**Kick-off: permanent magnet wind alternator**

Our turbine customers charge 48 V battery banks at off-grid houses and radio masts. They need a three-phase permanent magnet alternator that starts in light wind and lives on a mast without attention. We expect to build 3,000 a year.

**Output**
- 1,000 W at a blade speed of no more than 550 rpm.
- 40 to 60 V between lines under that load, for the customer's rectifier and controller.
- No more than 0.6 N m to start turning.

**Fits to existing parts**
- Blade hub, 76 mm long: sits on a taper 1:8, from 31 to 21.5 mm over 76 mm, its rear face 1.5 mm forward of the large end, with a key 8 x 7 x 40 and an M20 x 1.5 nut.
- Nacelle plate behind: four M8 bolts on a 100 mm circle. The plate is open between the bolts for leads.

**Room and mass**
- 180 mm across at most.
- 220 mm at most from the nacelle plate to the large end of the hub taper. Leads may pass behind the plate.
- 17 kg at most.

**Loads**
- Hub and blades weigh 200 N; wind thrust is 500 N toward the nacelle.
- The controller stops the turbine by shorting the leads, which puts up to 70 N m on the drive.
- A rare yawing gust bends the machine with up to 500 N m, weight included, from hub to nacelle.
- Blades can run away to 1,500 rpm if the load is lost.

**Surroundings**
- Outdoors, IP55, -30 to +40 °C. While it generates, wind blows along the machine.
- No routine greasing or oil.
- The frame must be bonded to the earthed mast.

**Cost**
- Works cost of no more than €180. Material is likely to dominate, so look hard at scrap and at the number of different tools.

Processes and suppliers are open.

**Design reasoning**

## What the wind asks of it

With about 200 W of losses, the shaft must take 1,200 W. At 500 rpm (52.4 rad/s) that is 23 N m. Shorted leads raise it to 70 N m.

The gust governs the structure. The bearing centres are 150 mm apart, so 500 N m puts 500/0.15 = 3.3 kN on each bearing. The rear end passes the whole moment to the nacelle.

## Layout: slow, enclosed, cooled from outside

| Choice | Taken | Alternative | Why it loses |
|---|---|---|---|
| Drive | direct, 12 poles, 50 Hz at 500 rpm | 3:1 gearbox, 1,500 rpm | needs oil, and its drag eats into the 0.6 N m |
| Rotor | inside the stator | bell outside it, 180 mm across | 200 W must leave along a fixed stub; 60 mm of solid aluminium, 100 mm long, costs up to 44 K |
| Magnets | NdFeB | ferrite, about 0.4 T against 1.3 T | stack 1.3/0.4 = 3.3 times as long, some 340 mm |
| Slots | 27 | 36 | 36 cogging steps a turn, not 108 |
| Frame | tube and two caps | cast pot with one cap | 1.5° of draft over 160 mm leaves 4.2 mm a side to bore away |

The stator bore is 80 mm and the stack 105 mm long. Rated torque then needs a shear of 23/(2π × 0.04² × 0.105) = 22 kPa at the gap, which is reasonable with wind over the frame.

## Getting it to start

27 slots and 12 poles give a cogging step of 360/108 = 3.33°. Two magnet rows, staggered by half a step (1.67°), cancel most of what is left. The stagger is 10 electrical degrees and costs only 1 - cos 5° = 0.4% of the voltage. With 36 slots it would be 30 degrees and cost 3.4%.

One rotor stamping serves both rows. Its keyway lies 0.83° off a pole's middle, and one core goes on turned over.

## Copper, gap and heat

Each phase has nine coils of 12 turns in series, each coil spanning two teeth. Three 0.95 mm wires in hand make 2.13 mm², so 12 A is 5.6 A/mm². I estimate 57 V between lines unloaded and 48 V at 12 A and 500 rpm: √3 × 48 × 12 = 1,000 W.

At an estimated 0.37 ohm a phase, copper loss is 3 × 12² × 0.37 = 160 W. It passes through the slot liners and core into the housing, whose 40 fins lie along the wind.

The magnets run 0.9 mm from the stator. A 0.2 mm glass band leaves 0.7 mm. Under the full gust the 38 mm shaft bends only about 0.03 mm between its bearings.

The core is 0.2 mm larger than its bore. In the largest H7 bore 0.16 mm remains, which aluminium loses after 0.16/(128 × 11×10⁻⁶) = 114 K, at about 130 °C. A dog-point screw backs it up: alone against 70 N m, its 5.5 mm dog sees 46 MPa in shear.

## A shaft without ring grooves

The shaft is C45, with a yield of about 305 MPa. The gust gives 119 MPa nominal at the 35 mm front journal and 171 MPa at the 31 mm taper root. A standard retaining-ring groove would cut the journal to 33 mm, 142 MPa with sharp corners, so there are none.

Instead the caps trap both bearings. A wave washer ahead of the front one pushes the rotor rearward with (2.8 - 1.5) × 156 = 200 N. Thrust goes the same way, through the rear bearing into its cap.

## The rear end carries everything

Eight M6 screws on a 140 mm circle hold each cap. The gust adds 500,000 × 70/19,600 = 1.8 kN to the worst rear screw, against about 5 kN of preload at 6 N m. The worst nacelle bolt sees 5 kN.

Four pads, 12 mm high, hold the plate clear of the screw heads. The earth terminal stands 11.8 mm high, only 0.2 mm short of the plate, so it should lie within the plate's opening. The rear bearing pocket is blind, so only the front needs a shaft seal.

## Materials and processes at 3,000 a year

| Piece | Material | Process | What it asks of the shape |
|---|---|---|---|
| Housing | aluminium 6063-T6 | extruded, sawn, bored, tapped | one section, fins 1.8 mm thick |
| Caps | aluminium A380 | die-cast, fits turned | 4 mm walls, webs, draft, 0.5 mm stock |
| Shaft | steel C45 | turned, milled, ground | centre holes, root radii |
| Stator core | electrical steel M400-50A, 0.5 mm | stamped, interlocked | one sheet shape |
| Rotor cores | the same | stamped from the stator's bore discs | no wider than 80 mm |
| Magnets | NdFeB | pressed, sintered, ground, plated | short plain arcs |
| Magnet band | glass tape and epoxy | wound, cured | plain cylinder |
| Liners, separators | aramid paper | die-cut; liners folded | constant section |
| Wedges | pultruded GRP | sawn from strip | constant section |
| Winding | enamelled copper | wound, laced, varnished | bare copper under half of the slot |

The cost aim decides the rotor steel. Both cores together are as long as the stator, so its bore discs supply every rotor sheet.

**Bought:** sealed bearings 6207 and 6206, lip seal 35 x 62 x 7, O-rings, wave washer, screws, rotor key, breathing M16 gland, cable, earth hardware, lacing, hub washers and nut.

## Assembly, with magnets that snatch

1. Line the slots, wind, wedge, lace and varnish the stator.
2. Heat the housing to 160 °C, which opens about 0.2 mm of clearance. Push the stator in to its step and fit the dog screw.
3. Key and press the cores onto the shaft. Glue in unmagnetised magnets, band, cure, balance, then magnetise.
4. Press on the bearings. Slide the front cap on with its seal, O-ring and wave washer.
5. Lead this unit into the stator between centres and tighten the front screws.
6. Thread the cable through the rear cap. Its screws load the wave washer.
7. Close the gland, then fit the earth lead, washers and nut.

## Check against the brief

| Target | Verdict |
|---|---|
| 1,000 W by 550 rpm, 40 to 60 V | to be tested; estimated 1,000 W and 48 V at 500 rpm |
| Start at 0.6 N m | to be tested; estimated 0.4 to 0.5; also to be measured at -30 °C, where grease and seal stiffen |
| 180 mm across | met, 160 |
| 220 mm long | met, 199 from pads to taper |
| 17 kg | about 15 estimated; to be weighed |
| Hub and nacelle fits | met; taper 31 to 21.5 mm over 76 mm, 8 mm keyway, M20 x 1.5; four M8 on 100 mm |
| Weight and thrust | met; thrust and preload put about 700 N on the rear bearing, which stands 5.6 kN (half its static rating) and has a basic life above 100,000 h at 500 rpm |
| 70 N m braking | met; hub key about 50 of 305 MPa on the shaft with no help from taper friction |
| 500 N m gust | taper root 171 of 305 MPa nominal, but its 1.5 mm radius about doubles that locally and each turn reverses it: fatigue to be worked out before release, with a stronger steel if it fails; hub keyway and both caps to be tested, the rear cap estimated at 100 of 160 MPa |
| 1,500 rpm | band met, 6 MPa of several hundred if every bond fails; the open leads then reach 3 × 57 = 171 V with warm magnets and about 190 V with magnets at -30 °C, a peak of 270 V once rectified, which the controller must stand; the buyer has yet to confirm it |
| IP55, -30 to +40 °C | to be tested; the winding should rise about 60 K in rated wind |
| No greasing or oil | none planned, bearings greased for life; how long grease and seal lip last must be settled with their makers |
| Earth bond | met on the machine; own M5 screw and 4 mm² lead, against 2.5 mm² phase cores; its free end has still to be joined to the mast |
| €180 | not costed, which must be done before tooling is ordered; served by the bore discs, the single rotor stamping and the extruded frame |

Weak spots:
- In still air the winding is good for only about 7.4 A.
- A forward pull above about 200 N moves the shaft by up to 0.7 mm at the nominal gap, until the washer is flat.
- Shorted leads slow the blades to a crawl but lock nothing. There is no thermal switch, since it would release the brake, so the machine must not be driven on while shorted. Creeping blades can strike or trap whoever services the turbine. This stays open: the buyer must be asked for a blade lock. Until there is one, instructions packed with every alternator, not in the model yet, must tell whoever services it to short the leads, wait for a calm in which the blades stand still, and lash one to the mast before any other work.
- The washer's gap depends on two lengths held to ±0.1 mm, the housing and the span between the shaft's bearing shoulders. Both need inspecting. The caps' seat depths and the bearings' widths add to it; the seats still need a tolerance.

design.py (build123d, millimetres) builds the pieces and their assembly, and ends with product, the parts list, where each made piece names the folder of its shop programs. Its other words: bodies: what moves as one, the first standing still; joins: how the copies of a body hold; joints: a tree, each at 0 in the pose drawn; after: joints that move first; flexible: thin and springy; stops: copies that meet at the end of a range; cables: drawn only; order: each copy with the way it comes from, and how far; show: about six seconds of the product at work; stands: false if it is held, hung or bolted down; mounted: what a wall, door or bench holds; comes_out: pulls right out; slack: loose by nature, but captive; along: threaded on before the wire is fixed; part_of: the larger machine; in_place: wound, tied or threaded where it sits; carries: the load of its use; yearly: how many are made in a year; spec: the ratings, loads, sizes and flows of such a product; harnesses: wires and cables with their ends, holds and runs, cut to length; tolerances: datums, sizes and fits that matter, by piece.

FILE: design.py
"""Permanent magnet wind alternator: 1 kW, 48 V, three phases, 50 Hz at 500 rpm."""
from math import cos, lcm, radians, sin, tan

from build123d import *


# Every piece is built about z. Stations (_Z) run along the shaft, from the front cap's face toward the nut.
UP = (Align.CENTER, Align.CENTER, Align.MIN)
DOWN = (Align.CENTER, Align.CENTER, Align.MAX)

# Housing
BODY_D, HOUSING_L, TUBE_D = 160, 160, 148
FIN_PLACES, FIN_TIP_D, FIN_ROOT_R, RIB_D = 48, 159.6, 0.8, 12
FIN_T = 1.8  # the least wall of an extrusion this large
SCREWS, SCREW_PCD = 8, 140
SCREW_D, SCREW_L, SCREW_HEAD_D, SCREW_HEAD_H = 6, 20, 10, 6
SCREW_DRILL, SCREW_TAP_L, SCREW_DRILL_L = 5, 20, 24
FRONT_BORE, REAR_BORE = 128, 126  # the step between them stops the stator
MOUTH_L, MOUTH_W = 2, 0.9  # lead-in for the O-rings

# Caps
RIM_T, EDGE_R = 8.5, 1
BOSS_D, BOSS_FOOT_D, BOSS_H, BOSS_EDGE_R, BOSS_FOOT_R = 73, 76, 10, 1.5, 5
SHAFT_HOLE, SCREW_HOLE, COUNTERBORE = 38, 6.6, 12.5
SPOT_FACE = 1  # under the rear screws, whose rim carries the whole machine
WALL, HUB_WALL, LIP_T, CAST_R = 4, 5, 2.5, 1.5
STOCK, DRAFT, CORE_DRAFT = 0.5, 1.6, 3  # machining stock and die-casting drafts
WEB_T, WEB_DEPTH, RECESS_PCD, RECESS_W, RECESS_ARC = 3, 13, 138, 6, 28
SPIGOT_L, SPIGOT_PLAY, BREAK = 7, 0.04, 0.5
CORD, GROOVE_W, GROOVE_DEPTH, GROOVE_AT = 2, 2.8, 1.5, 3.5  # O-rings, stretched 2.5% and squeezed 24%
MOUNTS, MOUNT_PCD, MOUNT_PAD_D, PAD_H = 4, 100, 16, 12  # bolts to a nacelle plate that is open for the leads
MOUNT_D, MOUNT_DRILL, MOUNT_TAP_L, MOUNT_DRILL_L, MOUNT_BOSS_L = 8, 6.8, 14, 17, 22
GLAND_D, GLAND_PITCH, GLAND_AT, GLAND_PAD_D = 16, 1.5, 47, 24  # EN 60423 M16 x 1.5
GLAND_THREAD_L, GLAND_H, CABLE_D = 8, 22, 8.5
EARTH_AT, EARTH_PAD_D, EARTH_PAD_H, EARTH_BOSS_L = 47, 11, 4, 15  # earth terminal
EARTH_D, EARTH_L, EARTH_HEAD_D, EARTH_TAP_L, EARTH_DRILL, EARTH_DRILL_L = 5, 12, 8.5, 10.5, 4.2, 12
TERMINAL_T, EARTH_WASHER_BORE, EARTH_WASHER_D, EARTH_WASHER_T = 0.8, 5.3, 9, 1

# Bearings (ISO 15), trapped between the caps' shoulders, and lip seal (DIN 3760)
FRONT_ID, FRONT_OD, FRONT_W, FRONT_RACE = 35, 72, 17, 46.8  # 6207-2RZ; the wave washer pushes it the way the wind does
REAR_ID, REAR_OD, REAR_W, REAR_RACE = 30, 62, 16, 40.2  # 6206-2RZ; it leads preload and thrust into the rear cap's shoulder
JOURNAL_GRIP, POCKET_PLAY = 0.01, 0.02  # k6 and H7
FRONT_JOURNAL, REAR_JOURNAL = FRONT_ID + JOURNAL_GRIP, REAR_ID + JOURNAL_GRIP
FRONT_POCKET, REAR_POCKET = FRONT_OD + POCKET_PLAY, REAR_OD + POCKET_PLAY
BALL_D, BALL_PLAY, BEARING_R = 9, 0.04, 1.1
SEAL_D, SEAL_W, LEAD_L, LEAD_W = 62, 7, 1.5, 0.6
TRACK_D = 34.9  # the seal's track, 35 h11: the bearing passes it without touching
WAVE_D, WAVE_BORE, WAVE_T, WAVE_GAP, WAVE_BITE, WAVES = 71, 63, 0.8, 1.5, 0.4, 4
WAVE_FREE = 2.8  # the washer's free height; it springs back from flat
SPAN_TOL = 0.1  # each way, on the housing's length and between the shaft's shoulders, which set the washer's gap
SEAL_FLOOR, FRONT_SEAT, FRONT_HUB_END = BOSS_H - LIP_T, -3, -26  # heights over the front cap's face
REAR_SEAT, REAR_HUB_END, REAR_RELIEF_D = -6, -26, 50  # over the rear cap's face

# Stator: 27 slots against 12 poles keep cogging low
SLOTS, STACK_L, STATOR_BORE = 27, 105, 80
SHRINK = 0.2  # in an H7 bore of aluminium it stays tight to 130 C
TOOTH_W, TIP_H, YOKE_H, SLOT_MOUTH, SLOT_R = 5, 1, 5, 2.4, 1.2
LINER_T, CUFF, WEDGE_T, SEPARATOR_AT, SEPARATOR_W = 0.2, 3, 1, 51.5, 6.6
COIL_TURNS, WIRE_D, STRANDS, LACE_W, LACE_T = 12, 0.95, 3, 2, 0.3
GRUB_D, GRUB_L, GRUB_DRILL, GRUB_KEY, DOG_D, DOG_L = 8, 16, 6.8, 4, 5.5, 4  # ISO 4028, up through the lowest rib
DOG_HOLE, DOG_DEPTH, DOG_POINT = 5.6, 3.5, 1.7  # behind a tooth, the drill's point beyond the dog; it backs up the shrink fit
OVERHANG, OVERHANG_D, OVERHANG_BORE, OVERHANG_R = 17, 120, 94, 4

# Rotor: two like cores, each with a row of magnets, staggered by half a cogging step
POLES, ROWS, MAGNET_T, MAGNET_L, MAGNET_ARC, GLUE = 12, 2, 5, 52, 28, 0.1
STAGGER = 360 / lcm(SLOTS, POLES) / ROWS
CORE_D, CORE_BORE, CORE_PRESS = 68, 38, 0.04
POLE_RIB_W, POLE_RIB_H, BAND_T = 0.9, 1.5, 0.2  # the band leaves a running gap of 0.7
KEY_W, KEY_H, KEY_L, KEY_DEPTH, KEY_HUB_DEPTH = 10, 8, 90, 5, 3.3  # DIN 6885 A
KEY_LEAD = 7  # the key lines each core up before its press fit grips

# Shaft
TAPER_D, TAPER_END_D, TAPER_END_Z, NECK_R = 31, 21.5, 86, 1.5  # the hub's seat, taper 1:8
THREAD_D, THREAD_PITCH, TIP_Z = 20, 1.5, 124  # ISO 261 M20 x 1.5
RUN_OUT, THREAD_PLAY = 3, 0.08  # plain shank under the washers; cut under size, to be 6g when coated
KEYWAY_W, KEYWAY_DEPTH, KEYWAY_L, KEYWAY_Z, KEYWAY_TURN = 8, 4, 42, 47, 118  # for a key DIN 6885 A 8 x 7 x 40
COLLAR_D, COLLAR_R, NECK_D, CHAMFER = 44, 1, 36, 1
CENTRE_D, CENTRE_ANGLE = 6, 60  # centre holes
WASHER_BORE, WASHER_D, WASHER_T = 21, 37, 2
LOCK_BORE, LOCK_D, LOCK_T, LOCK_RISE = 20.5, 31.5, 4, 4  # GB/T 859
NUT_AF, NUT_H, NUT_SINK, NUT_Z, NUT_TURN = 30, 16, 0.8, 117, 30

HOUSING_Z = -RIM_T - HOUSING_L
REAR_Z = HOUSING_Z - RIM_T
STACK_FRONT_Z = -36
STACK_Z = STACK_FRONT_Z - STACK_L
MIDDLE_Z = STACK_Z + STACK_L / 2
FRONT_BEARING_Z = FRONT_SEAT - WAVE_GAP - FRONT_W
REAR_BEARING_Z = REAR_Z - REAR_SEAT
COLLAR_Z, KEY_Z = STACK_FRONT_Z + COLLAR_R, STACK_Z - KEY_LEAD + KEY_L / 2
CORE_L, MAGNETS_D = STACK_L / ROWS, CORE_D + 2 * (GLUE + MAGNET_T)
SLOT_TOP, SLOT_FLOOR = STATOR_BORE / 2 + TIP_H, FRONT_BORE / 2 - YOKE_H
STATOR_D, LINER_L = FRONT_BORE + SHRINK, STACK_L + 2 * CUFF
CENTRE_DEPTH = CENTRE_D / 2 / tan(radians(CENTRE_ANGLE / 2))


def polar(radius, angle):
    return radius * cos(radians(angle)), radius * sin(radians(angle))


def lean(height, angle=CORE_DRAFT):
    return height * tan(radians(angle))


def taper_radius(z):
    return (TAPER_D + (TAPER_END_D - TAPER_D) * (z - BOSS_H) / (TAPER_END_Z - BOSS_H)) / 2


def slot_half_width(x, inset=0):
    """The teeth have parallel sides, so a slot widens outward."""
    half = radians(180 / SLOTS)
    return x * tan(half) - (TOOTH_W / 2 + inset) / cos(half)


def outline(corners, plane=Plane.XZ):
    """A face from corners (u, v) or (u, v, radius); on XZ it is a half section to revolve."""
    with BuildSketch(plane) as sketch:
        with BuildLine():
            Polyline([corner[:2] for corner in corners], close=True)
        make_face()
        for u, v, radius in (corner for corner in corners if len(corner) == 3):
            fillet(sketch.vertices().sort_by_distance((u, v, 0))[0], radius)
    return sketch.sketch


def band(inner_d, outer_d, z, height):
    return outline([(inner_d / 2, z), (outer_d / 2, z), (outer_d / 2, z + height), (inner_d / 2, z + height)])


def slot_section(start, inset=0):
    floor = SLOT_FLOOR - inset
    near, far, corner = slot_half_width(start, inset), slot_half_width(floor, inset), SLOT_R - inset
    return outline([(start, -near), (floor, -far, corner), (floor, far, corner), (start, near)], Plane.XY)


def tapped_hole(thread_d, thread_l, drill_d, drill_l):
    with BuildPart() as hole:
        revolve(outline([(0, 0), (thread_d / 2, 0), (thread_d / 2, -thread_l), (drill_d / 2, -thread_l),
                         (drill_d / 2, -drill_l), (0, -drill_l - lean(drill_d / 2, 20))]))
    return hole.part


def ridge(width):
    """A round-topped fin or rib on the tube, with its root radii."""
    length = width + FIN_TIP_D - TUBE_D
    with BuildPart() as blank:
        with BuildSketch():
            Circle(TUBE_D / 2)
            with Locations(((FIN_TIP_D - length) / 2, 0)):
                SlotOverall(length, width)
        extrude(amount=1)
        fillet(blank.edges().filter_by(Axis.Z).group_by(Axis.X)[0], FIN_ROOT_R)
        split(bisect_by=Plane.YZ.offset(SCREW_PCD / 2))
        Box(BODY_D, width + 4 * FIN_ROOT_R, 2, mode=Mode.INTERSECT)
    return -blank.faces().sort_by(Axis.Z)[0]


def housing_section():
    with BuildSketch() as section:
        Circle(TUBE_D / 2)
        for face, count in ((ridge(RIB_D), SCREWS), (ridge(FIN_T), FIN_PLACES)):
            with PolarLocations(0, count):
                add(face)
    return section.sketch


def make_housing():
    """Extruded tube with five fins between each two screw ribs; z = 0 is its rear end."""
    front, rear, step = FRONT_BORE / 2, REAR_BORE / 2, STACK_Z - HOUSING_Z
    hole = tapped_hole(SCREW_D, SCREW_TAP_L, SCREW_DRILL, SCREW_DRILL_L)
    with BuildPart() as housing:
        extrude(housing_section(), HOUSING_L)
        revolve(outline([(0, 0), (rear + MOUTH_W, 0), (rear, MOUTH_L), (rear, step), (front, step),
                         (front, HOUSING_L - MOUTH_L), (front + MOUTH_W, HOUSING_L), (0, HOUSING_L)]), mode=Mode.SUBTRACT)
        with Locations(Pos(Z=HOUSING_L), Rot(Y=180)), PolarLocations(SCREW_PCD / 2, SCREWS):
            add(hole, mode=Mode.SUBTRACT)
        with Locations(Location((0, 0, MIDDLE_Z - HOUSING_Z), (90, 0, 0))):
            Cylinder(GRUB_D / 2, BODY_D, align=UP, mode=Mode.SUBTRACT)
    return housing.part


def cap_casting(bore, pocket, hub_end, centre, webs):
    """What both caps share as cast: plate, rim, spigot, hub and webs. centre ends the half section."""
    back, end = -RIM_T - STOCK, -RIM_T - SPIGOT_L - STOCK
    spigot, inside, hub = bore / 2 + STOCK, bore / 2 - HUB_WALL, pocket / 2 + HUB_WALL
    outer = [(inside - lean(z - end), z) for z in (-WEB_DEPTH, -WALL)]
    inner = [(hub + lean(z - hub_end + STOCK), z) for z in (-WALL, -WEB_DEPTH)]
    with BuildPart() as bays:  # the hollows between the webs
        revolve(outline(outer + inner))
        with BuildSketch(Plane.XY.offset(-WEB_DEPTH)), PolarLocations((hub + inside) / 2, webs, 180 / webs):
            Rectangle(inside - hub + WALL, WEB_T)
        extrude(amount=WEB_DEPTH, taper=-CORE_DRAFT, mode=Mode.SUBTRACT)
        fillet(bays.edges().filter_by_position(Axis.Z, 1 - WEB_DEPTH, 0), CAST_R)
    with BuildPart() as recess:  # cores the rim out between two screws
        with BuildSketch(Plane.XY.offset(back)):
            with BuildLine():
                arc = CenterArc((0, 0), RECESS_PCD / 2, 180 / SCREWS - RECESS_ARC / 2, RECESS_ARC)
            SlotArc(arc, RECESS_W)
        extrude(amount=-back - WALL, taper=2 * CORE_DRAFT)
        fillet(recess.edges().group_by(Axis.Z)[-1], CAST_R)
    with BuildPart() as cap:
        revolve(outline([
            (BODY_D / 2 - lean(-back, DRAFT), 0, EDGE_R), (BODY_D / 2, back),
            (spigot + lean(SPIGOT_L, DRAFT), back, EDGE_R), (spigot, end), (inside, end), outer[0], inner[1],
            (hub, hub_end - STOCK), (pocket / 2 - STOCK / 2, hub_end - STOCK), *centre]))
        add(bays.part, mode=Mode.SUBTRACT)
        with PolarLocations(0, SCREWS):
            add(recess.part, mode=Mode.SUBTRACT)
    return cap.part


def front_casting():
    seat, floor = FRONT_SEAT - STOCK, SEAL_FLOOR - STOCK
    pocket, seal, hole = (FRONT_POCKET - STOCK) / 2, (SEAL_D - STOCK) / 2, SHAFT_HOLE / 2 - STOCK
    centre = [(pocket - lean(FRONT_SEAT - FRONT_HUB_END), seat, EDGE_R), (seal, seat),
              (seal - lean(floor - seat), floor, EDGE_R), (hole, floor), (hole - STOCK, BOSS_H),
              (BOSS_D / 2, BOSS_H, BOSS_EDGE_R), (BOSS_FOOT_D / 2, 0, BOSS_FOOT_R)]
    return cap_casting(FRONT_BORE, FRONT_POCKET, FRONT_HUB_END, centre, SCREWS)


def rear_casting():
    # A blind bearing pocket inside; pads for the mounting bolts, the gland and the earth screw outside
    seat = REAR_SEAT - STOCK
    centre = [((REAR_POCKET - STOCK) / 2 - lean(REAR_SEAT - REAR_HUB_END), seat, EDGE_R), (REAR_RELIEF_D / 2, seat),
              (REAR_RELIEF_D / 2 - STOCK, -WALL, EDGE_R), (0, -WALL), (0, 0)]
    mounts, gland, earth = PolarLocations(MOUNT_PCD / 2, MOUNTS, 180 / MOUNTS).locations, [Pos(0, -GLAND_AT)], [Pos(-EARTH_AT, 0)]
    with BuildPart() as cap:
        add(cap_casting(REAR_BORE, REAR_POCKET, REAR_HUB_END, centre, MOUNTS))
        for places, thread, end in ((mounts, MOUNT_D, PAD_H - MOUNT_BOSS_L), (earth, EARTH_D, EARTH_PAD_H - EARTH_BOSS_L)):
            with BuildSketch(Plane.XY.offset(end)), Locations(*places):  # keeps the holes blind
                Circle((thread + WALL) / 2)
            extrude(amount=-end - WALL / 2, taper=-CORE_DRAFT)
        for places, across, height, drill in ((mounts, MOUNT_PAD_D, PAD_H, MOUNT_DRILL), (earth, EARTH_PAD_D, EARTH_PAD_H, EARTH_DRILL),
                                              (gland, GLAND_PAD_D, PAD_H, GLAND_D - GLAND_PITCH)):
            top = height + STOCK
            with BuildSketch(Plane.XY.offset(top)), Locations(*places):
                Circle(across / 2)
            extrude(amount=-top - WALL / 2, taper=-DRAFT)
            fillet(cap.edges(Select.NEW), CAST_R)
            with BuildSketch(Plane.XY.offset(top)), Locations(*places):  # a cored lead for the drill
                Circle(drill / 2 - STOCK)
            extrude(amount=-top - WALL, taper=CORE_DRAFT, mode=Mode.SUBTRACT)
    return cap.part


def machined_cap(casting, bore, pocket, hub_end, centre, sunk):
    """Turns joint face, spigot, O-ring groove and bearing pocket, and sinks the screw holes."""
    spigot, end, clear = (bore - SPIGOT_PLAY) / 2, -RIM_T - SPIGOT_L, hub_end - WALL
    with BuildPart() as cap:
        add(casting)
        revolve(outline([(BODY_D / 2 + BREAK, 2 * BREAK - RIM_T), (BODY_D / 2 - BREAK, -RIM_T),
                         (spigot, -RIM_T), (spigot, end + BREAK), (spigot - BREAK, end),
                         (spigot - 2 * WALL, end), (spigot - 2 * WALL, clear), (BODY_D, clear)]), mode=Mode.SUBTRACT)
        revolve(band(bore - 2 * GROOVE_DEPTH, bore, -RIM_T - GROOVE_AT - GROOVE_W / 2, GROOVE_W), mode=Mode.SUBTRACT)
        revolve(outline([(0, clear), (pocket / 2 + 2 * WALL, clear), (pocket / 2 + 2 * WALL, hub_end),
                         (pocket / 2 + BREAK, hub_end), (pocket / 2, hub_end + BREAK), *centre]), mode=Mode.SUBTRACT)
        with PolarLocations(SCREW_PCD / 2, SCREWS):
            CounterBoreHole(SCREW_HOLE / 2, COUNTERBORE / 2, sunk, RIM_T)
    return cap.part


def make_front_cap():
    centre = [(FRONT_POCKET / 2, FRONT_SEAT), (SEAL_D / 2 + LEAD_W, FRONT_SEAT), (SEAL_D / 2, FRONT_SEAT + LEAD_L),
              (SEAL_D / 2, SEAL_FLOOR), (SHAFT_HOLE / 2, SEAL_FLOOR), (SHAFT_HOLE / 2, BOSS_H), (0, BOSS_H)]
    return machined_cap(front_casting(), FRONT_BORE, FRONT_POCKET, FRONT_HUB_END, centre, SCREW_HEAD_H)


def make_rear_cap():
    centre = [(REAR_POCKET / 2, REAR_SEAT), (0, REAR_SEAT)]
    hole = tapped_hole(MOUNT_D, MOUNT_TAP_L, MOUNT_DRILL, MOUNT_DRILL_L)
    earth_hole = tapped_hole(EARTH_D, EARTH_TAP_L, EARTH_DRILL, EARTH_DRILL_L)
    with BuildPart() as cap:
        add(machined_cap(rear_casting(), REAR_BORE, REAR_POCKET, REAR_HUB_END, centre, SPOT_FACE))
        split(bisect_by=Plane.XY.offset(PAD_H), keep=Keep.BOTTOM)
        with Locations((0, 0, PAD_H)), PolarLocations(MOUNT_PCD / 2, MOUNTS, 180 / MOUNTS):
            add(hole, mode=Mode.SUBTRACT)
        with Locations((0, -GLAND_AT, PAD_H)):
            Hole(GLAND_D / 2, PAD_H + RIM_T)
        with Locations((-EARTH_AT, 0, EARTH_PAD_H)):
            Cylinder(COUNTERBORE / 2, WALL, align=UP, mode=Mode.SUBTRACT)
            add(earth_hole, mode=Mode.SUBTRACT)
    return cap.part


def make_shaft():
    seat, front, rear, thread = (CORE_BORE + CORE_PRESS) / 2, FRONT_JOURNAL / 2, REAR_JOURNAL / 2, THREAD_D / 2
    shoulder = REAR_BEARING_Z + REAR_W
    with BuildPart() as shaft:
        revolve(outline([
            (0, REAR_BEARING_Z + CENTRE_DEPTH), (CENTRE_D / 2, REAR_BEARING_Z), (rear - CHAMFER, REAR_BEARING_Z),
            (rear, REAR_BEARING_Z + CHAMFER), (rear, shoulder), (NECK_D / 2, shoulder),
            (NECK_D / 2, STACK_Z - 3 * CHAMFER), (seat, STACK_Z), (seat, COLLAR_Z, COLLAR_R), (COLLAR_D / 2, COLLAR_Z),
            (COLLAR_D / 2, FRONT_BEARING_Z), (front, FRONT_BEARING_Z, COLLAR_R), (front, FRONT_SEAT - CHAMFER), (TRACK_D / 2, FRONT_SEAT),
            (TRACK_D / 2, BOSS_H - CHAMFER), ((TRACK_D - BREAK) / 2, BOSS_H), (TAPER_D / 2, BOSS_H, NECK_R),
            (TAPER_END_D / 2, TAPER_END_Z), (thread, TAPER_END_Z),
            (thread, TIP_Z - CHAMFER), (thread - CHAMFER, TIP_Z), (CENTRE_D / 2, TIP_Z), (0, TIP_Z - CENTRE_DEPTH)]))
        for z, length, width, floor in keyways():
            with BuildSketch(Plane.YZ.offset(floor)), Locations((0, z)):
                SlotOverall(length, width, rotation=90)
            extrude(amount=KEY_H, mode=Mode.SUBTRACT)
    return shaft.part


def keyways():
    """Middle, length, width and floor of the hub's keyway and of the rotor's."""
    return [(KEYWAY_Z, KEYWAY_L, KEYWAY_W, round(taper_radius(KEYWAY_Z) - KEYWAY_DEPTH, 1)),
            (KEY_Z, KEY_L, KEY_W, CORE_BORE / 2 - KEY_DEPTH)]


def make_rotor_core(stock=0):
    """Ribs space the magnets. They stand half the stagger off the keyway, and one core goes on turned over."""
    with BuildPart() as core:
        with BuildSketch():
            Circle(CORE_D / 2)
            with PolarLocations(CORE_D / 2, POLES, 180 / POLES + STAGGER / 2):
                RectangleRounded(2 * POLE_RIB_H, POLE_RIB_W, POLE_RIB_W / 3)
            Circle(CORE_BORE / 2 - stock, mode=Mode.SUBTRACT)
            RectangleRounded(CORE_BORE / 2 + KEY_HUB_DEPTH, KEY_W, BREAK / 2, align=(Align.MIN, Align.CENTER), mode=Mode.SUBTRACT)
        extrude(amount=CORE_L / 2, both=True)
    return core.part


def make_magnet_band():
    """Resin-soaked glass tape, wound taut over both rows: it keeps a magnet in its seat if the glue lets go."""
    with BuildPart() as tape:
        revolve(band(MAGNETS_D, MAGNETS_D + 2 * BAND_T, 0, STACK_L))
    return tape.part


def make_magnet(stock=0):
    """Magnetised through its thickness; north and south face outward in turn."""
    inner = CORE_D + 2 * GLUE
    section = band(inner - 2 * stock, inner + 2 * (MAGNET_T + stock), -MAGNET_L / 2, MAGNET_L)
    with BuildPart() as magnet:
        revolve(Rot(Z=-MAGNET_ARC / 2) * section, revolution_arc=MAGNET_ARC)
        chamfer(magnet.edges().filter_by(Axis.Z), BREAK + stock)
    return magnet.part


def stator_stack():
    slot = slot_section(SLOT_TOP)
    with BuildPart() as core:
        with BuildSketch():
            Circle(STATOR_D / 2)
            Circle(STATOR_BORE / 2, mode=Mode.SUBTRACT)
            with PolarLocations(0, SLOTS):
                add(slot, mode=Mode.SUBTRACT)
            with PolarLocations(STATOR_BORE / 2, SLOTS):
                Rectangle(4 * TIP_H, SLOT_MOUTH, mode=Mode.SUBTRACT)
        extrude(amount=STACK_L)
    return core.part


def make_stator_core():
    with BuildPart() as core:
        add(stator_stack())
        with Locations(Location((-STATOR_D / 2, 0, STACK_L / 2), (0, -90, 0))):
            Hole(DOG_HOLE / 2, DOG_DEPTH)
            with Locations((0, 0, -DOG_DEPTH)):
                Cone(0, DOG_HOLE / 2, DOG_POINT, align=DOWN, mode=Mode.SUBTRACT)
    return core.part


def make_slot_liner():
    with BuildPart() as liner:
        extrude(slot_section(SLOT_TOP), LINER_L / 2, both=True)
        extrude(slot_section(STATOR_BORE / 2, LINER_T), LINER_L / 2, both=True, mode=Mode.SUBTRACT)
    return liner.part


def wedge_corners():
    """The wedge fills the slot from one leg of the liner to the other."""
    near, far = (round(slot_half_width(SLOT_TOP + x, LINER_T), 2) for x in (0, WEDGE_T))
    return [(0, -near), (WEDGE_T, -far), (WEDGE_T, far), (0, near)]


def make_slot_wedge():
    with BuildPart() as wedge:
        extrude(outline(wedge_corners(), Plane.XY), LINER_L / 2, both=True)
    return wedge.part


def make_layer_separator():
    with BuildPart() as strip:
        Box(LINER_T, SEPARATOR_W, LINER_L, align=(Align.MIN, Align.CENTER, Align.CENTER))
    return strip.part


def end_turns():
    """Section of the coil ends, flared to clear the bearing hub."""
    start, tip = LINER_L / 2, STACK_L / 2 + OVERHANG
    return outline([(SLOT_TOP + WEDGE_T + LINER_T, start), (OVERHANG_D / 2, start),
                    (OVERHANG_D / 2, tip, OVERHANG_R), (OVERHANG_BORE / 2, tip, OVERHANG_R)])


def make_winding():
    """27 coils of 12 turns in two layers, each over two teeth; nine in series a phase, joined in star."""
    # The star point and the phase papers lie within the end turns
    side = slot_section(SLOT_TOP + WEDGE_T, LINER_T) - Pos(SEPARATOR_AT + LINER_T / 2, 0) * Rectangle(LINER_T, 2 * SEPARATOR_W)
    with BuildPart() as winding:
        revolve(end_turns())
        mirror(about=Plane.XY)
        with BuildSketch(), PolarLocations(0, SLOTS):
            add(side)
        extrude(amount=LINER_L / 2, both=True)
    return winding.part


def make_lacing():
    """One stitch round the end turns at each tooth, linked along the crown."""
    bundle = end_turns()
    loop = offset(bundle, LACE_T) - bundle
    with BuildPart() as stitch:
        extrude(loop, LACE_W / 2, both=True)
    with BuildPart() as lacing:
        crown = OVERHANG_D - 2 * OVERHANG_R
        revolve(band(crown - LACE_W, crown + LACE_W, STACK_L / 2 + OVERHANG, LACE_T))
        with PolarLocations(0, SLOTS, 180 / SLOTS):
            add(stitch.part)
    return lacing.part


def make_inner_ring(bore, race, width):
    with BuildPart() as ring:
        revolve(band(bore, race, 0, width))
        fillet(ring.edges().filter_by(GeomType.CIRCLE).group_by(SortBy.RADIUS)[0], BEARING_R)
        with Locations((0, 0, width / 2)):
            Torus(race / 2 + BALL_D / 3, BALL_D / 2 + BALL_PLAY, mode=Mode.SUBTRACT)
    return ring.part


def make_outer_ring(race, outside, width):
    # Balls, cage and both seals are one with the outer ring
    with BuildPart() as ring:
        revolve(band(race + 2 * BALL_PLAY, outside, 0, width))
        fillet(ring.edges().filter_by(GeomType.CIRCLE).group_by(SortBy.RADIUS)[-1], BEARING_R)
        with Locations((0, 0, width / 2)):
            Torus(race / 2 + BALL_D / 3, BALL_D / 2)
    return ring.part


def make_washer(bore, outside, thickness):
    with BuildPart() as washer:
        revolve(band(bore, outside, 0, thickness))
    return washer.part


def make_lip_seal():
    """The outer lip keeps rain and grit from the sprung one; grease fills the room between them."""
    lip, case = TRACK_D / 2, SEAL_D / 2
    with BuildPart() as seal:
        revolve(outline([(case + 0.1, 0), (case + 0.1, SEAL_W), (lip - 0.1, SEAL_W), (lip + 1, SEAL_W - 2), (lip - 0.3, 2),
                         (lip + 1, 1), (lip + 3, 1), (lip + 3, SEAL_W - 2), (case - 2, SEAL_W - 2), (case - 2, 0)]))
    return seal.part


def make_o_ring(bore):
    with BuildPart() as ring:
        Torus(bore / 2 - GROOVE_DEPTH + CORD / 2, CORD / 2)
    return ring.part


def make_wave_washer():
    # It presses with about 200 N in its gap; drawn only a little into its seats
    swing, steps = (WAVE_GAP + WAVE_BITE - WAVE_T) / 2, 12
    with BuildPart() as wave:
        for k in range(steps + 1):
            with BuildSketch(Plane.XZ.rotated((0, 0, 360 / WAVES * k / steps))):
                with Locations(((WAVE_D + WAVE_BORE) / 4, swing * sin(radians(360 * k / steps)))):
                    Rectangle((WAVE_D - WAVE_BORE) / 2, WAVE_T)
        loft()
    with BuildPart() as washer, PolarLocations(0, WAVES):
        add(wave.part)
    return washer.part


def make_spring_washer():
    middle = (LOCK_D + LOCK_BORE) / 4
    with BuildPart() as washer:
        with BuildLine():
            Helix(LOCK_RISE / 0.98, LOCK_RISE, middle, center=(0, 0, LOCK_T / 2), lefthand=True)
        with BuildSketch(Plane.XZ), Locations((middle, LOCK_T / 2)):
            RectangleRounded((LOCK_D - LOCK_BORE) / 2, LOCK_T, EDGE_R)
        sweep(is_frenet=True)
    return washer.part


def make_nut():
    flat, bore, corner = NUT_AF / 2, THREAD_D / 2, NUT_AF * 0.6
    drop = lean(corner - flat, 35)
    with BuildPart() as nut:
        with BuildSketch():
            RegularPolygon(flat, 6, major_radius=False)
        extrude(amount=NUT_H)
        revolve(outline([(bore, NUT_SINK), (bore + NUT_SINK, 0), (flat - BREAK, 0), (corner, drop), (corner, NUT_H - drop),
                         (flat - BREAK, NUT_H), (bore + NUT_SINK, NUT_H), (bore, NUT_H - NUT_SINK)]), mode=Mode.INTERSECT)
    return nut.part


def make_screw(d, length, head_d):
    """ISO 4762, M5 or M6."""
    with BuildPart() as screw:
        Cylinder(head_d / 2, d, align=UP)
        Cylinder(d / 2, length, align=DOWN)
        chamfer(screw.edges().sort_by(Axis.Z)[0], BREAK)
        fillet(screw.edges().sort_by(Axis.Z)[-1], 0.1 * d)
        with BuildSketch(Plane.XY.offset(d)):
            RegularPolygon((d - 1) / 2, 6, major_radius=False)
        extrude(amount=-0.55 * d, mode=Mode.SUBTRACT)
        with Locations((0, 0, d)):  # the socket's mouth is countersunk
            Cone(0, d / 2, lean(d / 2, 30), align=DOWN, mode=Mode.SUBTRACT)
    return screw.part


def make_stator_screw():
    with BuildPart() as screw:
        Cylinder(DOG_D / 2, DOG_L, align=UP)
        with Locations((0, 0, DOG_L)):
            Cylinder(GRUB_D / 2, GRUB_L - DOG_L, align=UP)
        with BuildSketch(Plane.XY.offset(GRUB_L)):
            RegularPolygon(GRUB_KEY / 2, 6, major_radius=False)
        extrude(amount=-GRUB_KEY, mode=Mode.SUBTRACT)
    return screw.part


def make_key():
    with BuildPart() as key:
        with BuildSketch(Plane.YZ):
            SlotOverall(KEY_L, KEY_W, rotation=90)
        extrude(amount=KEY_H)
    return key.part


def make_gland():
    # Tightened on its cable; its insert and the O-ring under its shoulder are not drawn
    with BuildPart() as gland:
        with Locations((0, 0, GLAND_H)):
            Cylinder(GLAND_D / 2, GLAND_H + GLAND_THREAD_L, align=DOWN)
        fillet(gland.edges().sort_by(Axis.Z)[-1], 3)
        for z, height in ((0, 4), (8, 9)):
            with BuildSketch(Plane.XY.offset(z)):
                RegularPolygon(9.5, 6, major_radius=False)
            extrude(amount=height)
        Hole(CABLE_D / 2)
    return gland.part


def at(z, turn=0):
    """A station on the shaft's axis, which lies level and points toward -y."""
    return Location((0, 0, BODY_D / 2), (90, 0, 0)) * Location((0, 0, z), (0, 0, turn))


def point(z, radius=0, angle=-90):
    return list((at(z, angle) * Pos(radius, 0)).position)


def tangent(angle):
    """Round the axis at that angle, leaning inward and to the rear."""
    return list((at(0, angle) * Rot(Z=15) * Rot(X=-20)).y_axis.direction)


def around(count, radius=0):
    return [Rot(Z=360 * k / count) * Pos(radius, 0) for k in range(count)]


def copies(name, count):
    return [f"{name}-{k + 1}" for k in range(count)]


if __name__ == "__main__":
    front, rear, stator = at(0), at(REAR_Z) * Rot(Y=180), at(MIDDLE_Z, 90)
    earth, over_lug = rear * Pos(-EARTH_AT, 0, EARTH_PAD_H), EARTH_WASHER_T + TERMINAL_T
    earth_washer = make_washer(EARTH_WASHER_BORE, EARTH_WASHER_D, EARTH_WASHER_T)
    screw = make_screw(SCREW_D, SCREW_L, SCREW_HEAD_D)
    core, magnet, lacing = make_rotor_core(), make_magnet(), make_lacing()
    liner, separator, wedge = make_slot_liner(), make_layer_separator(), make_slot_wedge()
    screw_seats = [front * Pos(Z=-SCREW_HEAD_H), rear * Pos(Z=-SPOT_FACE)]
    rows = [at(STACK_Z + CORE_L * (k + 0.5), KEYWAY_TURN) * Rot(X=180 * k) for k in range(ROWS)]
    poles = [Rot(Z=STAGGER / 2) * place for place in around(POLES)]
    assembly = Compound(children=[
        at(HOUSING_Z) * make_housing(),  # Housing-1
        front * make_front_cap(),  # Front cap-1
        rear * make_rear_cap(),  # Rear cap-1
        *[seat * place * screw for seat in screw_seats for place in around(SCREWS, SCREW_PCD / 2)],  # Cap screw
        front * Pos(Z=-RIM_T - GROOVE_AT) * make_o_ring(FRONT_BORE),  # Front O-ring-1
        rear * Pos(Z=-RIM_T - GROOVE_AT) * make_o_ring(REAR_BORE),  # Rear O-ring-1
        rear * Pos(0, -GLAND_AT, PAD_H) * make_gland(),  # Cable gland-1
        *[earth * Pos(Z=z) * earth_washer for z in (0, over_lug)],  # Earth washer
        earth * Pos(Z=over_lug + EARTH_WASHER_T) * make_screw(EARTH_D, EARTH_L, EARTH_HEAD_D),  # Earth screw-1
        stator * Pos(Z=-STACK_L / 2) * make_stator_core(),  # Stator core-1
        stator * Rot(Y=-90) * Pos(Z=STATOR_D / 2 - DOG_DEPTH) * make_stator_screw(),  # Stator screw-1
        *[stator * place * liner for place in around(SLOTS)],  # Slot liner
        *[stator * place * separator for place in around(SLOTS, SEPARATOR_AT)],  # Layer separator
        *[stator * place * wedge for place in around(SLOTS, SLOT_TOP)],  # Slot wedge
        stator * make_winding(),  # Winding-1
        *[stator * Rot(X=end) * lacing for end in (0, 180)],  # Lacing
        at(0, KEYWAY_TURN) * make_shaft(),  # Shaft-1
        at(KEY_Z, KEYWAY_TURN) * Pos(CORE_BORE / 2 - KEY_DEPTH, 0) * make_key(),  # Rotor key-1
        *[row * core for row in rows],  # Rotor core
        *[row * place * magnet for row in rows for place in poles[::2]],  # North magnet
        *[row * place * magnet for row in rows for place in poles[1::2]],  # South magnet
        at(STACK_Z) * make_magnet_band(),  # Magnet band-1
        at(FRONT_BEARING_Z) * make_inner_ring(FRONT_ID, FRONT_RACE, FRONT_W),  # Front bearing inner-1
        at(FRONT_BEARING_Z) * make_outer_ring(FRONT_RACE, FRONT_OD, FRONT_W),  # Front bearing outer-1
        at(REAR_BEARING_Z) * make_inner_ring(REAR_ID, REAR_RACE, REAR_W),  # Rear bearing inner-1
        at(REAR_BEARING_Z) * make_outer_ring(REAR_RACE, REAR_OD, REAR_W),  # Rear bearing outer-1
        at(FRONT_SEAT - WAVE_GAP / 2) * make_wave_washer(),  # Wave washer-1
        at(SEAL_FLOOR - SEAL_W) * make_lip_seal(),  # Lip seal-1
        at(TAPER_END_Z) * make_washer(WASHER_BORE, WASHER_D, WASHER_T),  # Flat washer-1
        at(TAPER_END_Z + WASHER_T) * make_spring_washer(),  # Spring washer-1
        at(NUT_Z, NUT_TURN) * make_nut(),  # Hub nut-1
    ])

FORWARD, BACK = [0, -1, 0], [0, 1, 0]
KEY_SIDE = [cos(radians(KEYWAY_TURN)), 0, sin(radians(KEYWAY_TURN))]
JOINT_FACE = polar(SCREW_PCD / 2, 180 / SCREWS)
FREE_THREAD = NUT_Z - TAPER_END_Z - WASHER_T - LOCK_T - LOCK_RISE
NUT_RUN, NUT_OFF = 360 * FREE_THREAD / THREAD_PITCH, 360 * (TIP_Z - NUT_Z + THREAD_PITCH) / THREAD_PITCH
LEADS_Z, GLAND_Z = STACK_Z - OVERHANG, REAR_Z - PAD_H
LEADS_AT, LEADS_TURN, LEADS_APART = 52, -175, 15  # a quarter turn of lead to the gland gives the rear cap slack
CABLE_END, EARTH_END = [150, 560, 35], [165, 560, 45]  # the tails reach the slip ring inside the nacelle
PAIRS = POLES // 2
# Warm, 108 turns a phase give 57 V between lines unloaded, and 48 V at 12 A. Fuses and brake switch are the controller's.
# Shorted at rated speed it stalls the blades in about 5 s, which warms the class F winding by 10 K.
VOLTS, AMPS, HZ = 48, 12, 50
CORES = [("U", "1", "brown"), ("V", "2", "black"), ("W", "3", "grey")]
north, south = (copies(f"{pole} magnet", ROWS * PAIRS) for pole in ("North", "South"))
screws = copies("Cap screw", 2 * SCREWS)
liners, separators, wedges = (copies(name, SLOTS) for name in ("Slot liner", "Layer separator", "Slot wedge"))
rotor_cores = copies("Rotor core", ROWS)

product = {
    "name": "Permanent magnet wind alternator",
    "yearly": 3000,
    "pieces": {
        "Housing": {"folder": "housing", "material": "aluminium 6063-T6", "finish": "white paint"},
        "Front cap": {"folder": "front_cap", "material": "aluminium A380", "finish": "white paint"},
        "Rear cap": {"folder": "rear_cap", "material": "aluminium A380", "finish": "white paint"},
        "Shaft": {"folder": "shaft", "material": "steel C45", "finish": "blackened steel"},  # black zinc flake
        "Rotor core": {"folder": "rotor_core", "material": "electrical steel M400-50A", "finish": "steel"},
        "Magnet band": {"folder": "magnet_band", "material": "insulation winding", "finish": "#c9c48a plastic"},
        "North magnet": {"folder": "magnet", "material": "magnet NdFeB", "finish": "nickel"},
        "South magnet": {"folder": "magnet", "material": "magnet NdFeB", "finish": "nickel"},
        "Stator core": {"folder": "stator_core", "material": "electrical steel M400-50A", "finish": "steel"},
        "Slot liner": {"folder": "slot_liner", "material": "aramid paper", "finish": "white plastic", "flexible": True},
        "Layer separator": {"folder": "layer_separator", "material": "aramid paper", "finish": "white plastic", "flexible": True},
        "Slot wedge": {"folder": "slot_wedge", "material": "pultruded GRP", "finish": "#c9c48a plastic"},
        "Winding": {"folder": "winding", "material": "copper winding", "finish": "copper"},
        "Lacing": {"bought": "polyester lacing cord, flat braid 2 x 0.3", "finish": "white fabric", "material": "fabric", "flexible": True},
        # The cap screws go in with medium threadlocker, at 6 N m; only their threads are listed
        "Cap screw": {"bought": "ISO4762 M6x20", "finish": "stainless steel", "material": "stainless steel 304"},
        "Stator screw": {"bought": "dog-point set screw ISO 4028 M8x16, pre-coated with thread sealant", "finish": "stainless steel",
                         "material": "stainless steel 304",
                         "threads": [{"male": True, "d": GRUB_D, "pitch": 1.25, "from": [0, 0, GRUB_L], "to": [0, 0, DOG_L]}]},
        "Earth screw": {"bought": "ISO4762 M5x12", "finish": "stainless steel", "material": "stainless steel 304"},
        # One under the tinned lug bites the oxide and keeps copper off the aluminium; the other locks the screw
        "Earth washer": {"bought": "ribbed lock washer 5.3x9x1", "finish": "stainless steel", "material": "stainless spring steel 301"},
        "Front O-ring": {"bought": "ORING 122x2", "material": "rubber NBR"},
        "Rear O-ring": {"bought": "ORING 120x2", "material": "rubber NBR"},
        "Cable gland": {"bought": "cable gland M16x1.5 IP68 with O-ring and breather membrane, for 5 to 10 mm", "finish": "nickel", "material": "brass", "grams": 28,
                        "threads": [{"male": True, "d": GLAND_D, "pitch": GLAND_PITCH, "from": [0, 0, 0], "to": [0, 0, -GLAND_THREAD_L]}]},
        "Rotor key": {"bought": "parallel key DIN 6885 A 10x8x90", "finish": "steel", "material": "steel C45"},
        **{f"{end} bearing {ring}": {"bought": f"sealed ball bearing {size}-2RZ, greased for life", "finish": "steel",
                                     "material": "bearing steel 100Cr6"}
           for end, size in (("Front", 6207), ("Rear", 6206)) for ring in ("inner", "outer")},
        "Wave washer": {"bought": f"bearing preload wave washer 63x71x0.8, {WAVES} waves, free height {WAVE_FREE}",
                        "finish": "blackened steel", "material": "spring steel", "flexible": True},
        "Lip seal": {"bought": "shaft seal DIN 3760 AS 35x62x7", "finish": "black rubber", "material": "rubber NBR", "grams": 25},
        "Flat washer": {"bought": "flat washer 21x37x2", "finish": "zinc steel", "material": "mild steel S235"},
        "Spring washer": {"bought": "split spring washer GB/T 859 M20", "finish": "zinc steel", "material": "spring steel"},
        "Hub nut": {"bought": "hexagon nut DIN 934 M20x1.5, class 8", "finish": "zinc steel", "material": "steel C45",
                    "threads": [{"male": False, "d": THREAD_D, "pitch": THREAD_PITCH, "from": [0, 0, 0], "to": [0, 0, NUT_H]}]},
    },
    "tolerances": {
        "Housing": {"datums": [[*JOINT_FACE, 0], [0, 0, HOUSING_L / 2]],
                    "features": [{"at": [*JOINT_FACE, HOUSING_L], "place": SPAN_TOL}]},
        "Shaft": {"datums": [[COLLAR_D / 2 - CHAMFER, 0, FRONT_BEARING_Z], [-CORE_BORE / 2, 0, MIDDLE_Z]],
                  "features": [{"at": [(NECK_D + REAR_ID) / 4, 0, REAR_BEARING_Z + REAR_W], "place": SPAN_TOL}]},
    },
    "bodies": {
        "frame": ["Housing-1"],
        "rotor": ["Shaft-1", "Rotor key-1", *rotor_cores, *north, *south, "Magnet band-1", "Front bearing inner-1",
                  "Rear bearing inner-1"],
        "flat washer": ["Flat washer-1"],
        "spring washer": ["Spring washer-1"],
        "nut": ["Hub nut-1"],
    },
    "joins": [
        ["Stator core-1", "Housing-1", "press"],  # a shrink fit
        *[[name, "Stator core-1", "glue"] for name in liners],  # impregnating varnish
        *[[name, "Winding-1", "glue"] for name in liners + separators + wedges],
        *[[name, "Winding-1", "tie"] for name in copies("Lacing", 2)],
        *[[name, "Shaft-1", "press"] for name in rotor_cores],
        *[[name, rotor_cores[k // PAIRS], "glue"] for pole in (north, south) for k, name in enumerate(pole)],  # toughened epoxy
        *[["Magnet band-1", name, "glue"] for name in north + south],  # the tape's resin
        ["Front bearing inner-1", "Shaft-1", "press"],
        ["Rear bearing inner-1", "Shaft-1", "press"],
        ["Lip seal-1", "Front cap-1", "press"],
    ],
    "joints": [
        {"name": "rotor", "type": "hinge", "on": "frame", "moves": "rotor", "at": point(FRONT_BEARING_Z), "axis": FORWARD},
        # A spanner takes the nut 4 mm further, until the spring washer is flat
        {"name": "nut", "type": "screw", "on": "rotor", "moves": "nut", "at": point(NUT_Z), "axis": FORWARD,
         "pitch": THREAD_PITCH, "range": [-NUT_RUN, NUT_OFF], "comes_out": True},
        # Without a hub the washers only hang on the thread; with the nut away they slide right off
        {"name": "spring washer", "type": "turn-slide", "on": "rotor", "moves": "spring washer", "at": point(TAPER_END_Z),
         "axis": FORWARD, "range": [0, FREE_THREAD], "slack": True},
        {"name": "flat washer", "type": "turn-slide", "on": "rotor", "moves": "flat washer", "at": point(TAPER_END_Z),
         "axis": FORWARD, "range": [0, FREE_THREAD], "slack": True, "after": {"spring washer.slide": FREE_THREAD}},
    ],
    "stops": [{"joint": "nut", "at": -NUT_RUN, "between": ["Hub nut-1", "Spring washer-1"]}],
    "order": [
        {"put": ["Housing-1"]},
        {"group": "stator", "steps": [
            {"put": ["Stator core-1"]},
            {"put": liners, "from": FORWARD, "travel": 120},
            {"put": separators, "from": FORWARD, "travel": 120},  # each goes in after its slot's lower coil side
            {"put": ["Winding-1"], "in_place": "wound"},
            {"put": wedges, "from": FORWARD, "travel": 140},
            {"put": copies("Lacing", 2), "in_place": "tied"}]},
        {"put": ["@stator"], "from": FORWARD, "travel": 170},  # housing at 160 C, a pin lining up the two holes
        {"put": ["Stator screw-1"], "from": [0, 0, -1], "travel": 25},
        {"group": "rotor unit", "steps": [
            {"put": ["Shaft-1"]},
            {"put": ["Rotor key-1"], "from": KEY_SIDE, "travel": 20},
            *[{"put": [name], "from": BACK, "travel": 160} for name in reversed(rotor_cores)],
            {"put": north[PAIRS:] + south[PAIRS:], "from": FORWARD, "travel": 230},  # not yet magnetised
            {"put": north[:PAIRS] + south[:PAIRS], "from": BACK, "travel": 110},
            {"put": ["Magnet band-1"], "in_place": "wound"},  # then the rotor is cured, balanced and magnetised
            {"put": ["Rear bearing inner-1", "Rear bearing outer-1"], "from": BACK, "travel": 30},
            {"put": ["Front bearing inner-1", "Front bearing outer-1"], "from": FORWARD, "travel": 160},
            {"group": "front end", "steps": [
                {"put": ["Front cap-1"]},
                {"put": ["Lip seal-1", "Front O-ring-1"], "from": BACK, "travel": 40},
                {"put": ["Wave washer-1"], "from": BACK, "travel": 40}]},  # all three greased
            {"put": ["@front end"], "from": FORWARD, "travel": 160}]},  # a sleeve leads the seal's lips onto their track
        # The magnets snatch at the bore: the rotor goes in between centres, the rear one reaching through the open housing
        {"put": ["@rotor unit"], "from": FORWARD, "travel": 190},
        {"put": screws[:SCREWS], "from": FORWARD, "travel": 30},
        {"group": "rear end", "steps": [
            {"put": ["Rear cap-1"]},
            {"put": ["Rear O-ring-1"], "from": FORWARD, "travel": 30},
            {"put": ["Cable gland-1"], "from": BACK, "travel": 20}]},
        {"put": ["@rear end"], "from": BACK, "travel": 30},  # over the cable, the gland still slack, the shaft held by its taper
        {"put": screws[SCREWS:], "from": BACK, "travel": 30},  # they load the wave washer
        *[{"put": [name], "from": BACK, "travel": 20} for name in (*copies("Earth washer", 2), "Earth screw-1")],
        {"put": ["Flat washer-1"], "from": FORWARD, "travel": 50},
        {"put": ["Spring washer-1"], "from": FORWARD, "travel": 50},
        {"put": ["Hub nut-1"], "from": FORWARD, "travel": 20},
    ],
    "harnesses": [{
        "name": "Output", "after": "Winding-1",
        "ends": {
            **{phase: {"on": "Winding-1", "by": "solder", "at": point(LEADS_Z, LEADS_AT, turn), "out": tangent(turn)}
               for phase, turn in zip("UVW", (LEADS_TURN - LEADS_APART, LEADS_TURN, LEADS_TURN + LEADS_APART))},
            "jacket": {"by": "strip", "at": point(GLAND_Z + GLAND_THREAD_L + 1, GLAND_AT), "along": BACK},
            "controller": {"by": "open", "at": CABLE_END, "out": FORWARD}},
        "holds": {"gland": {"by": "Cable gland-1", "at": point(GLAND_Z - GLAND_H / 2, GLAND_AT), "along": BACK, "after": "@rear end"}},
        "runs": [*[{"via": [phase, mm, "jacket"], "cover": "white sleeve"} for phase, mm in zip("UVW", (92, 82, 72))],
                 ["jacket", 20, "gland", 400, "controller"]],
        "wires": [[phase, f"{phase}.1", f"jacket.{pin}", f"2.5 mm2 {colour} silicone", AMPS] for phase, pin, colour in CORES],
        "cables": [{"kind": "3x2.5 silicone cable", "d": CABLE_D, "from": "jacket", "to": "controller",
                    "cores": [[phase, pin, pin, colour, AMPS] for phase, pin, colour in CORES]}]}, {
        "name": "Earth", "after": "Earth screw-1",
        "ends": {"frame": {"on": "Earth screw-1", "by": "ring M5", "at": point(REAR_Z - EARTH_PAD_H - EARTH_WASHER_T, EARTH_AT, 0),
                           "out": [-1, 0, 0], "row": BACK},
                 "mast": {"by": "open", "at": EARTH_END, "out": FORWARD}},
        "runs": [["frame", 440, "mast"]],
        "wires": [["PE", "frame.1", "mast.1", "4 mm2 green-yellow silicone"]]}],
    # It runs clockwise seen from the wind, so that the hub tends to tighten the nut.
    "show": [{"move": {"nut": -NUT_RUN}, "seconds": 2}, {"move": {"rotor": -1440}, "seconds": 4, "steady": True}],
    "stands": False,
    "mounted": ["Rear cap-1"],
    "part_of": "wind turbine",
    "carries": [{"on": ["Shaft-1"], "newtons": 200}],  # hub and blades
    "spec": {
        "volts": VOLTS, "amps": AMPS, "hz": HZ, "watts": 1000, "watts_lost": 200, "ka": 0.05, "cooling": "IC418", "ip": 55,
        "size": [BODY_D, None, BODY_D], "grams": 15000,
        "mates": [["Shaft-1", "M20x1.5"], ["Shaft-1", "taper 1:8 with key DIN 6885 8x7"],
                  ["Rear cap-1", "PCD 100"], ["Cable gland-1", "gland M16"]],
        "loads": [{"joint": "rotor", "newton_metres": 70},  # braking on shorted leads; 23 at rated output
                  {"on": "Shaft-1", "newtons": 500, "way": BACK, "at": point(KEYWAY_Z)}],  # wind thrust
    },
}
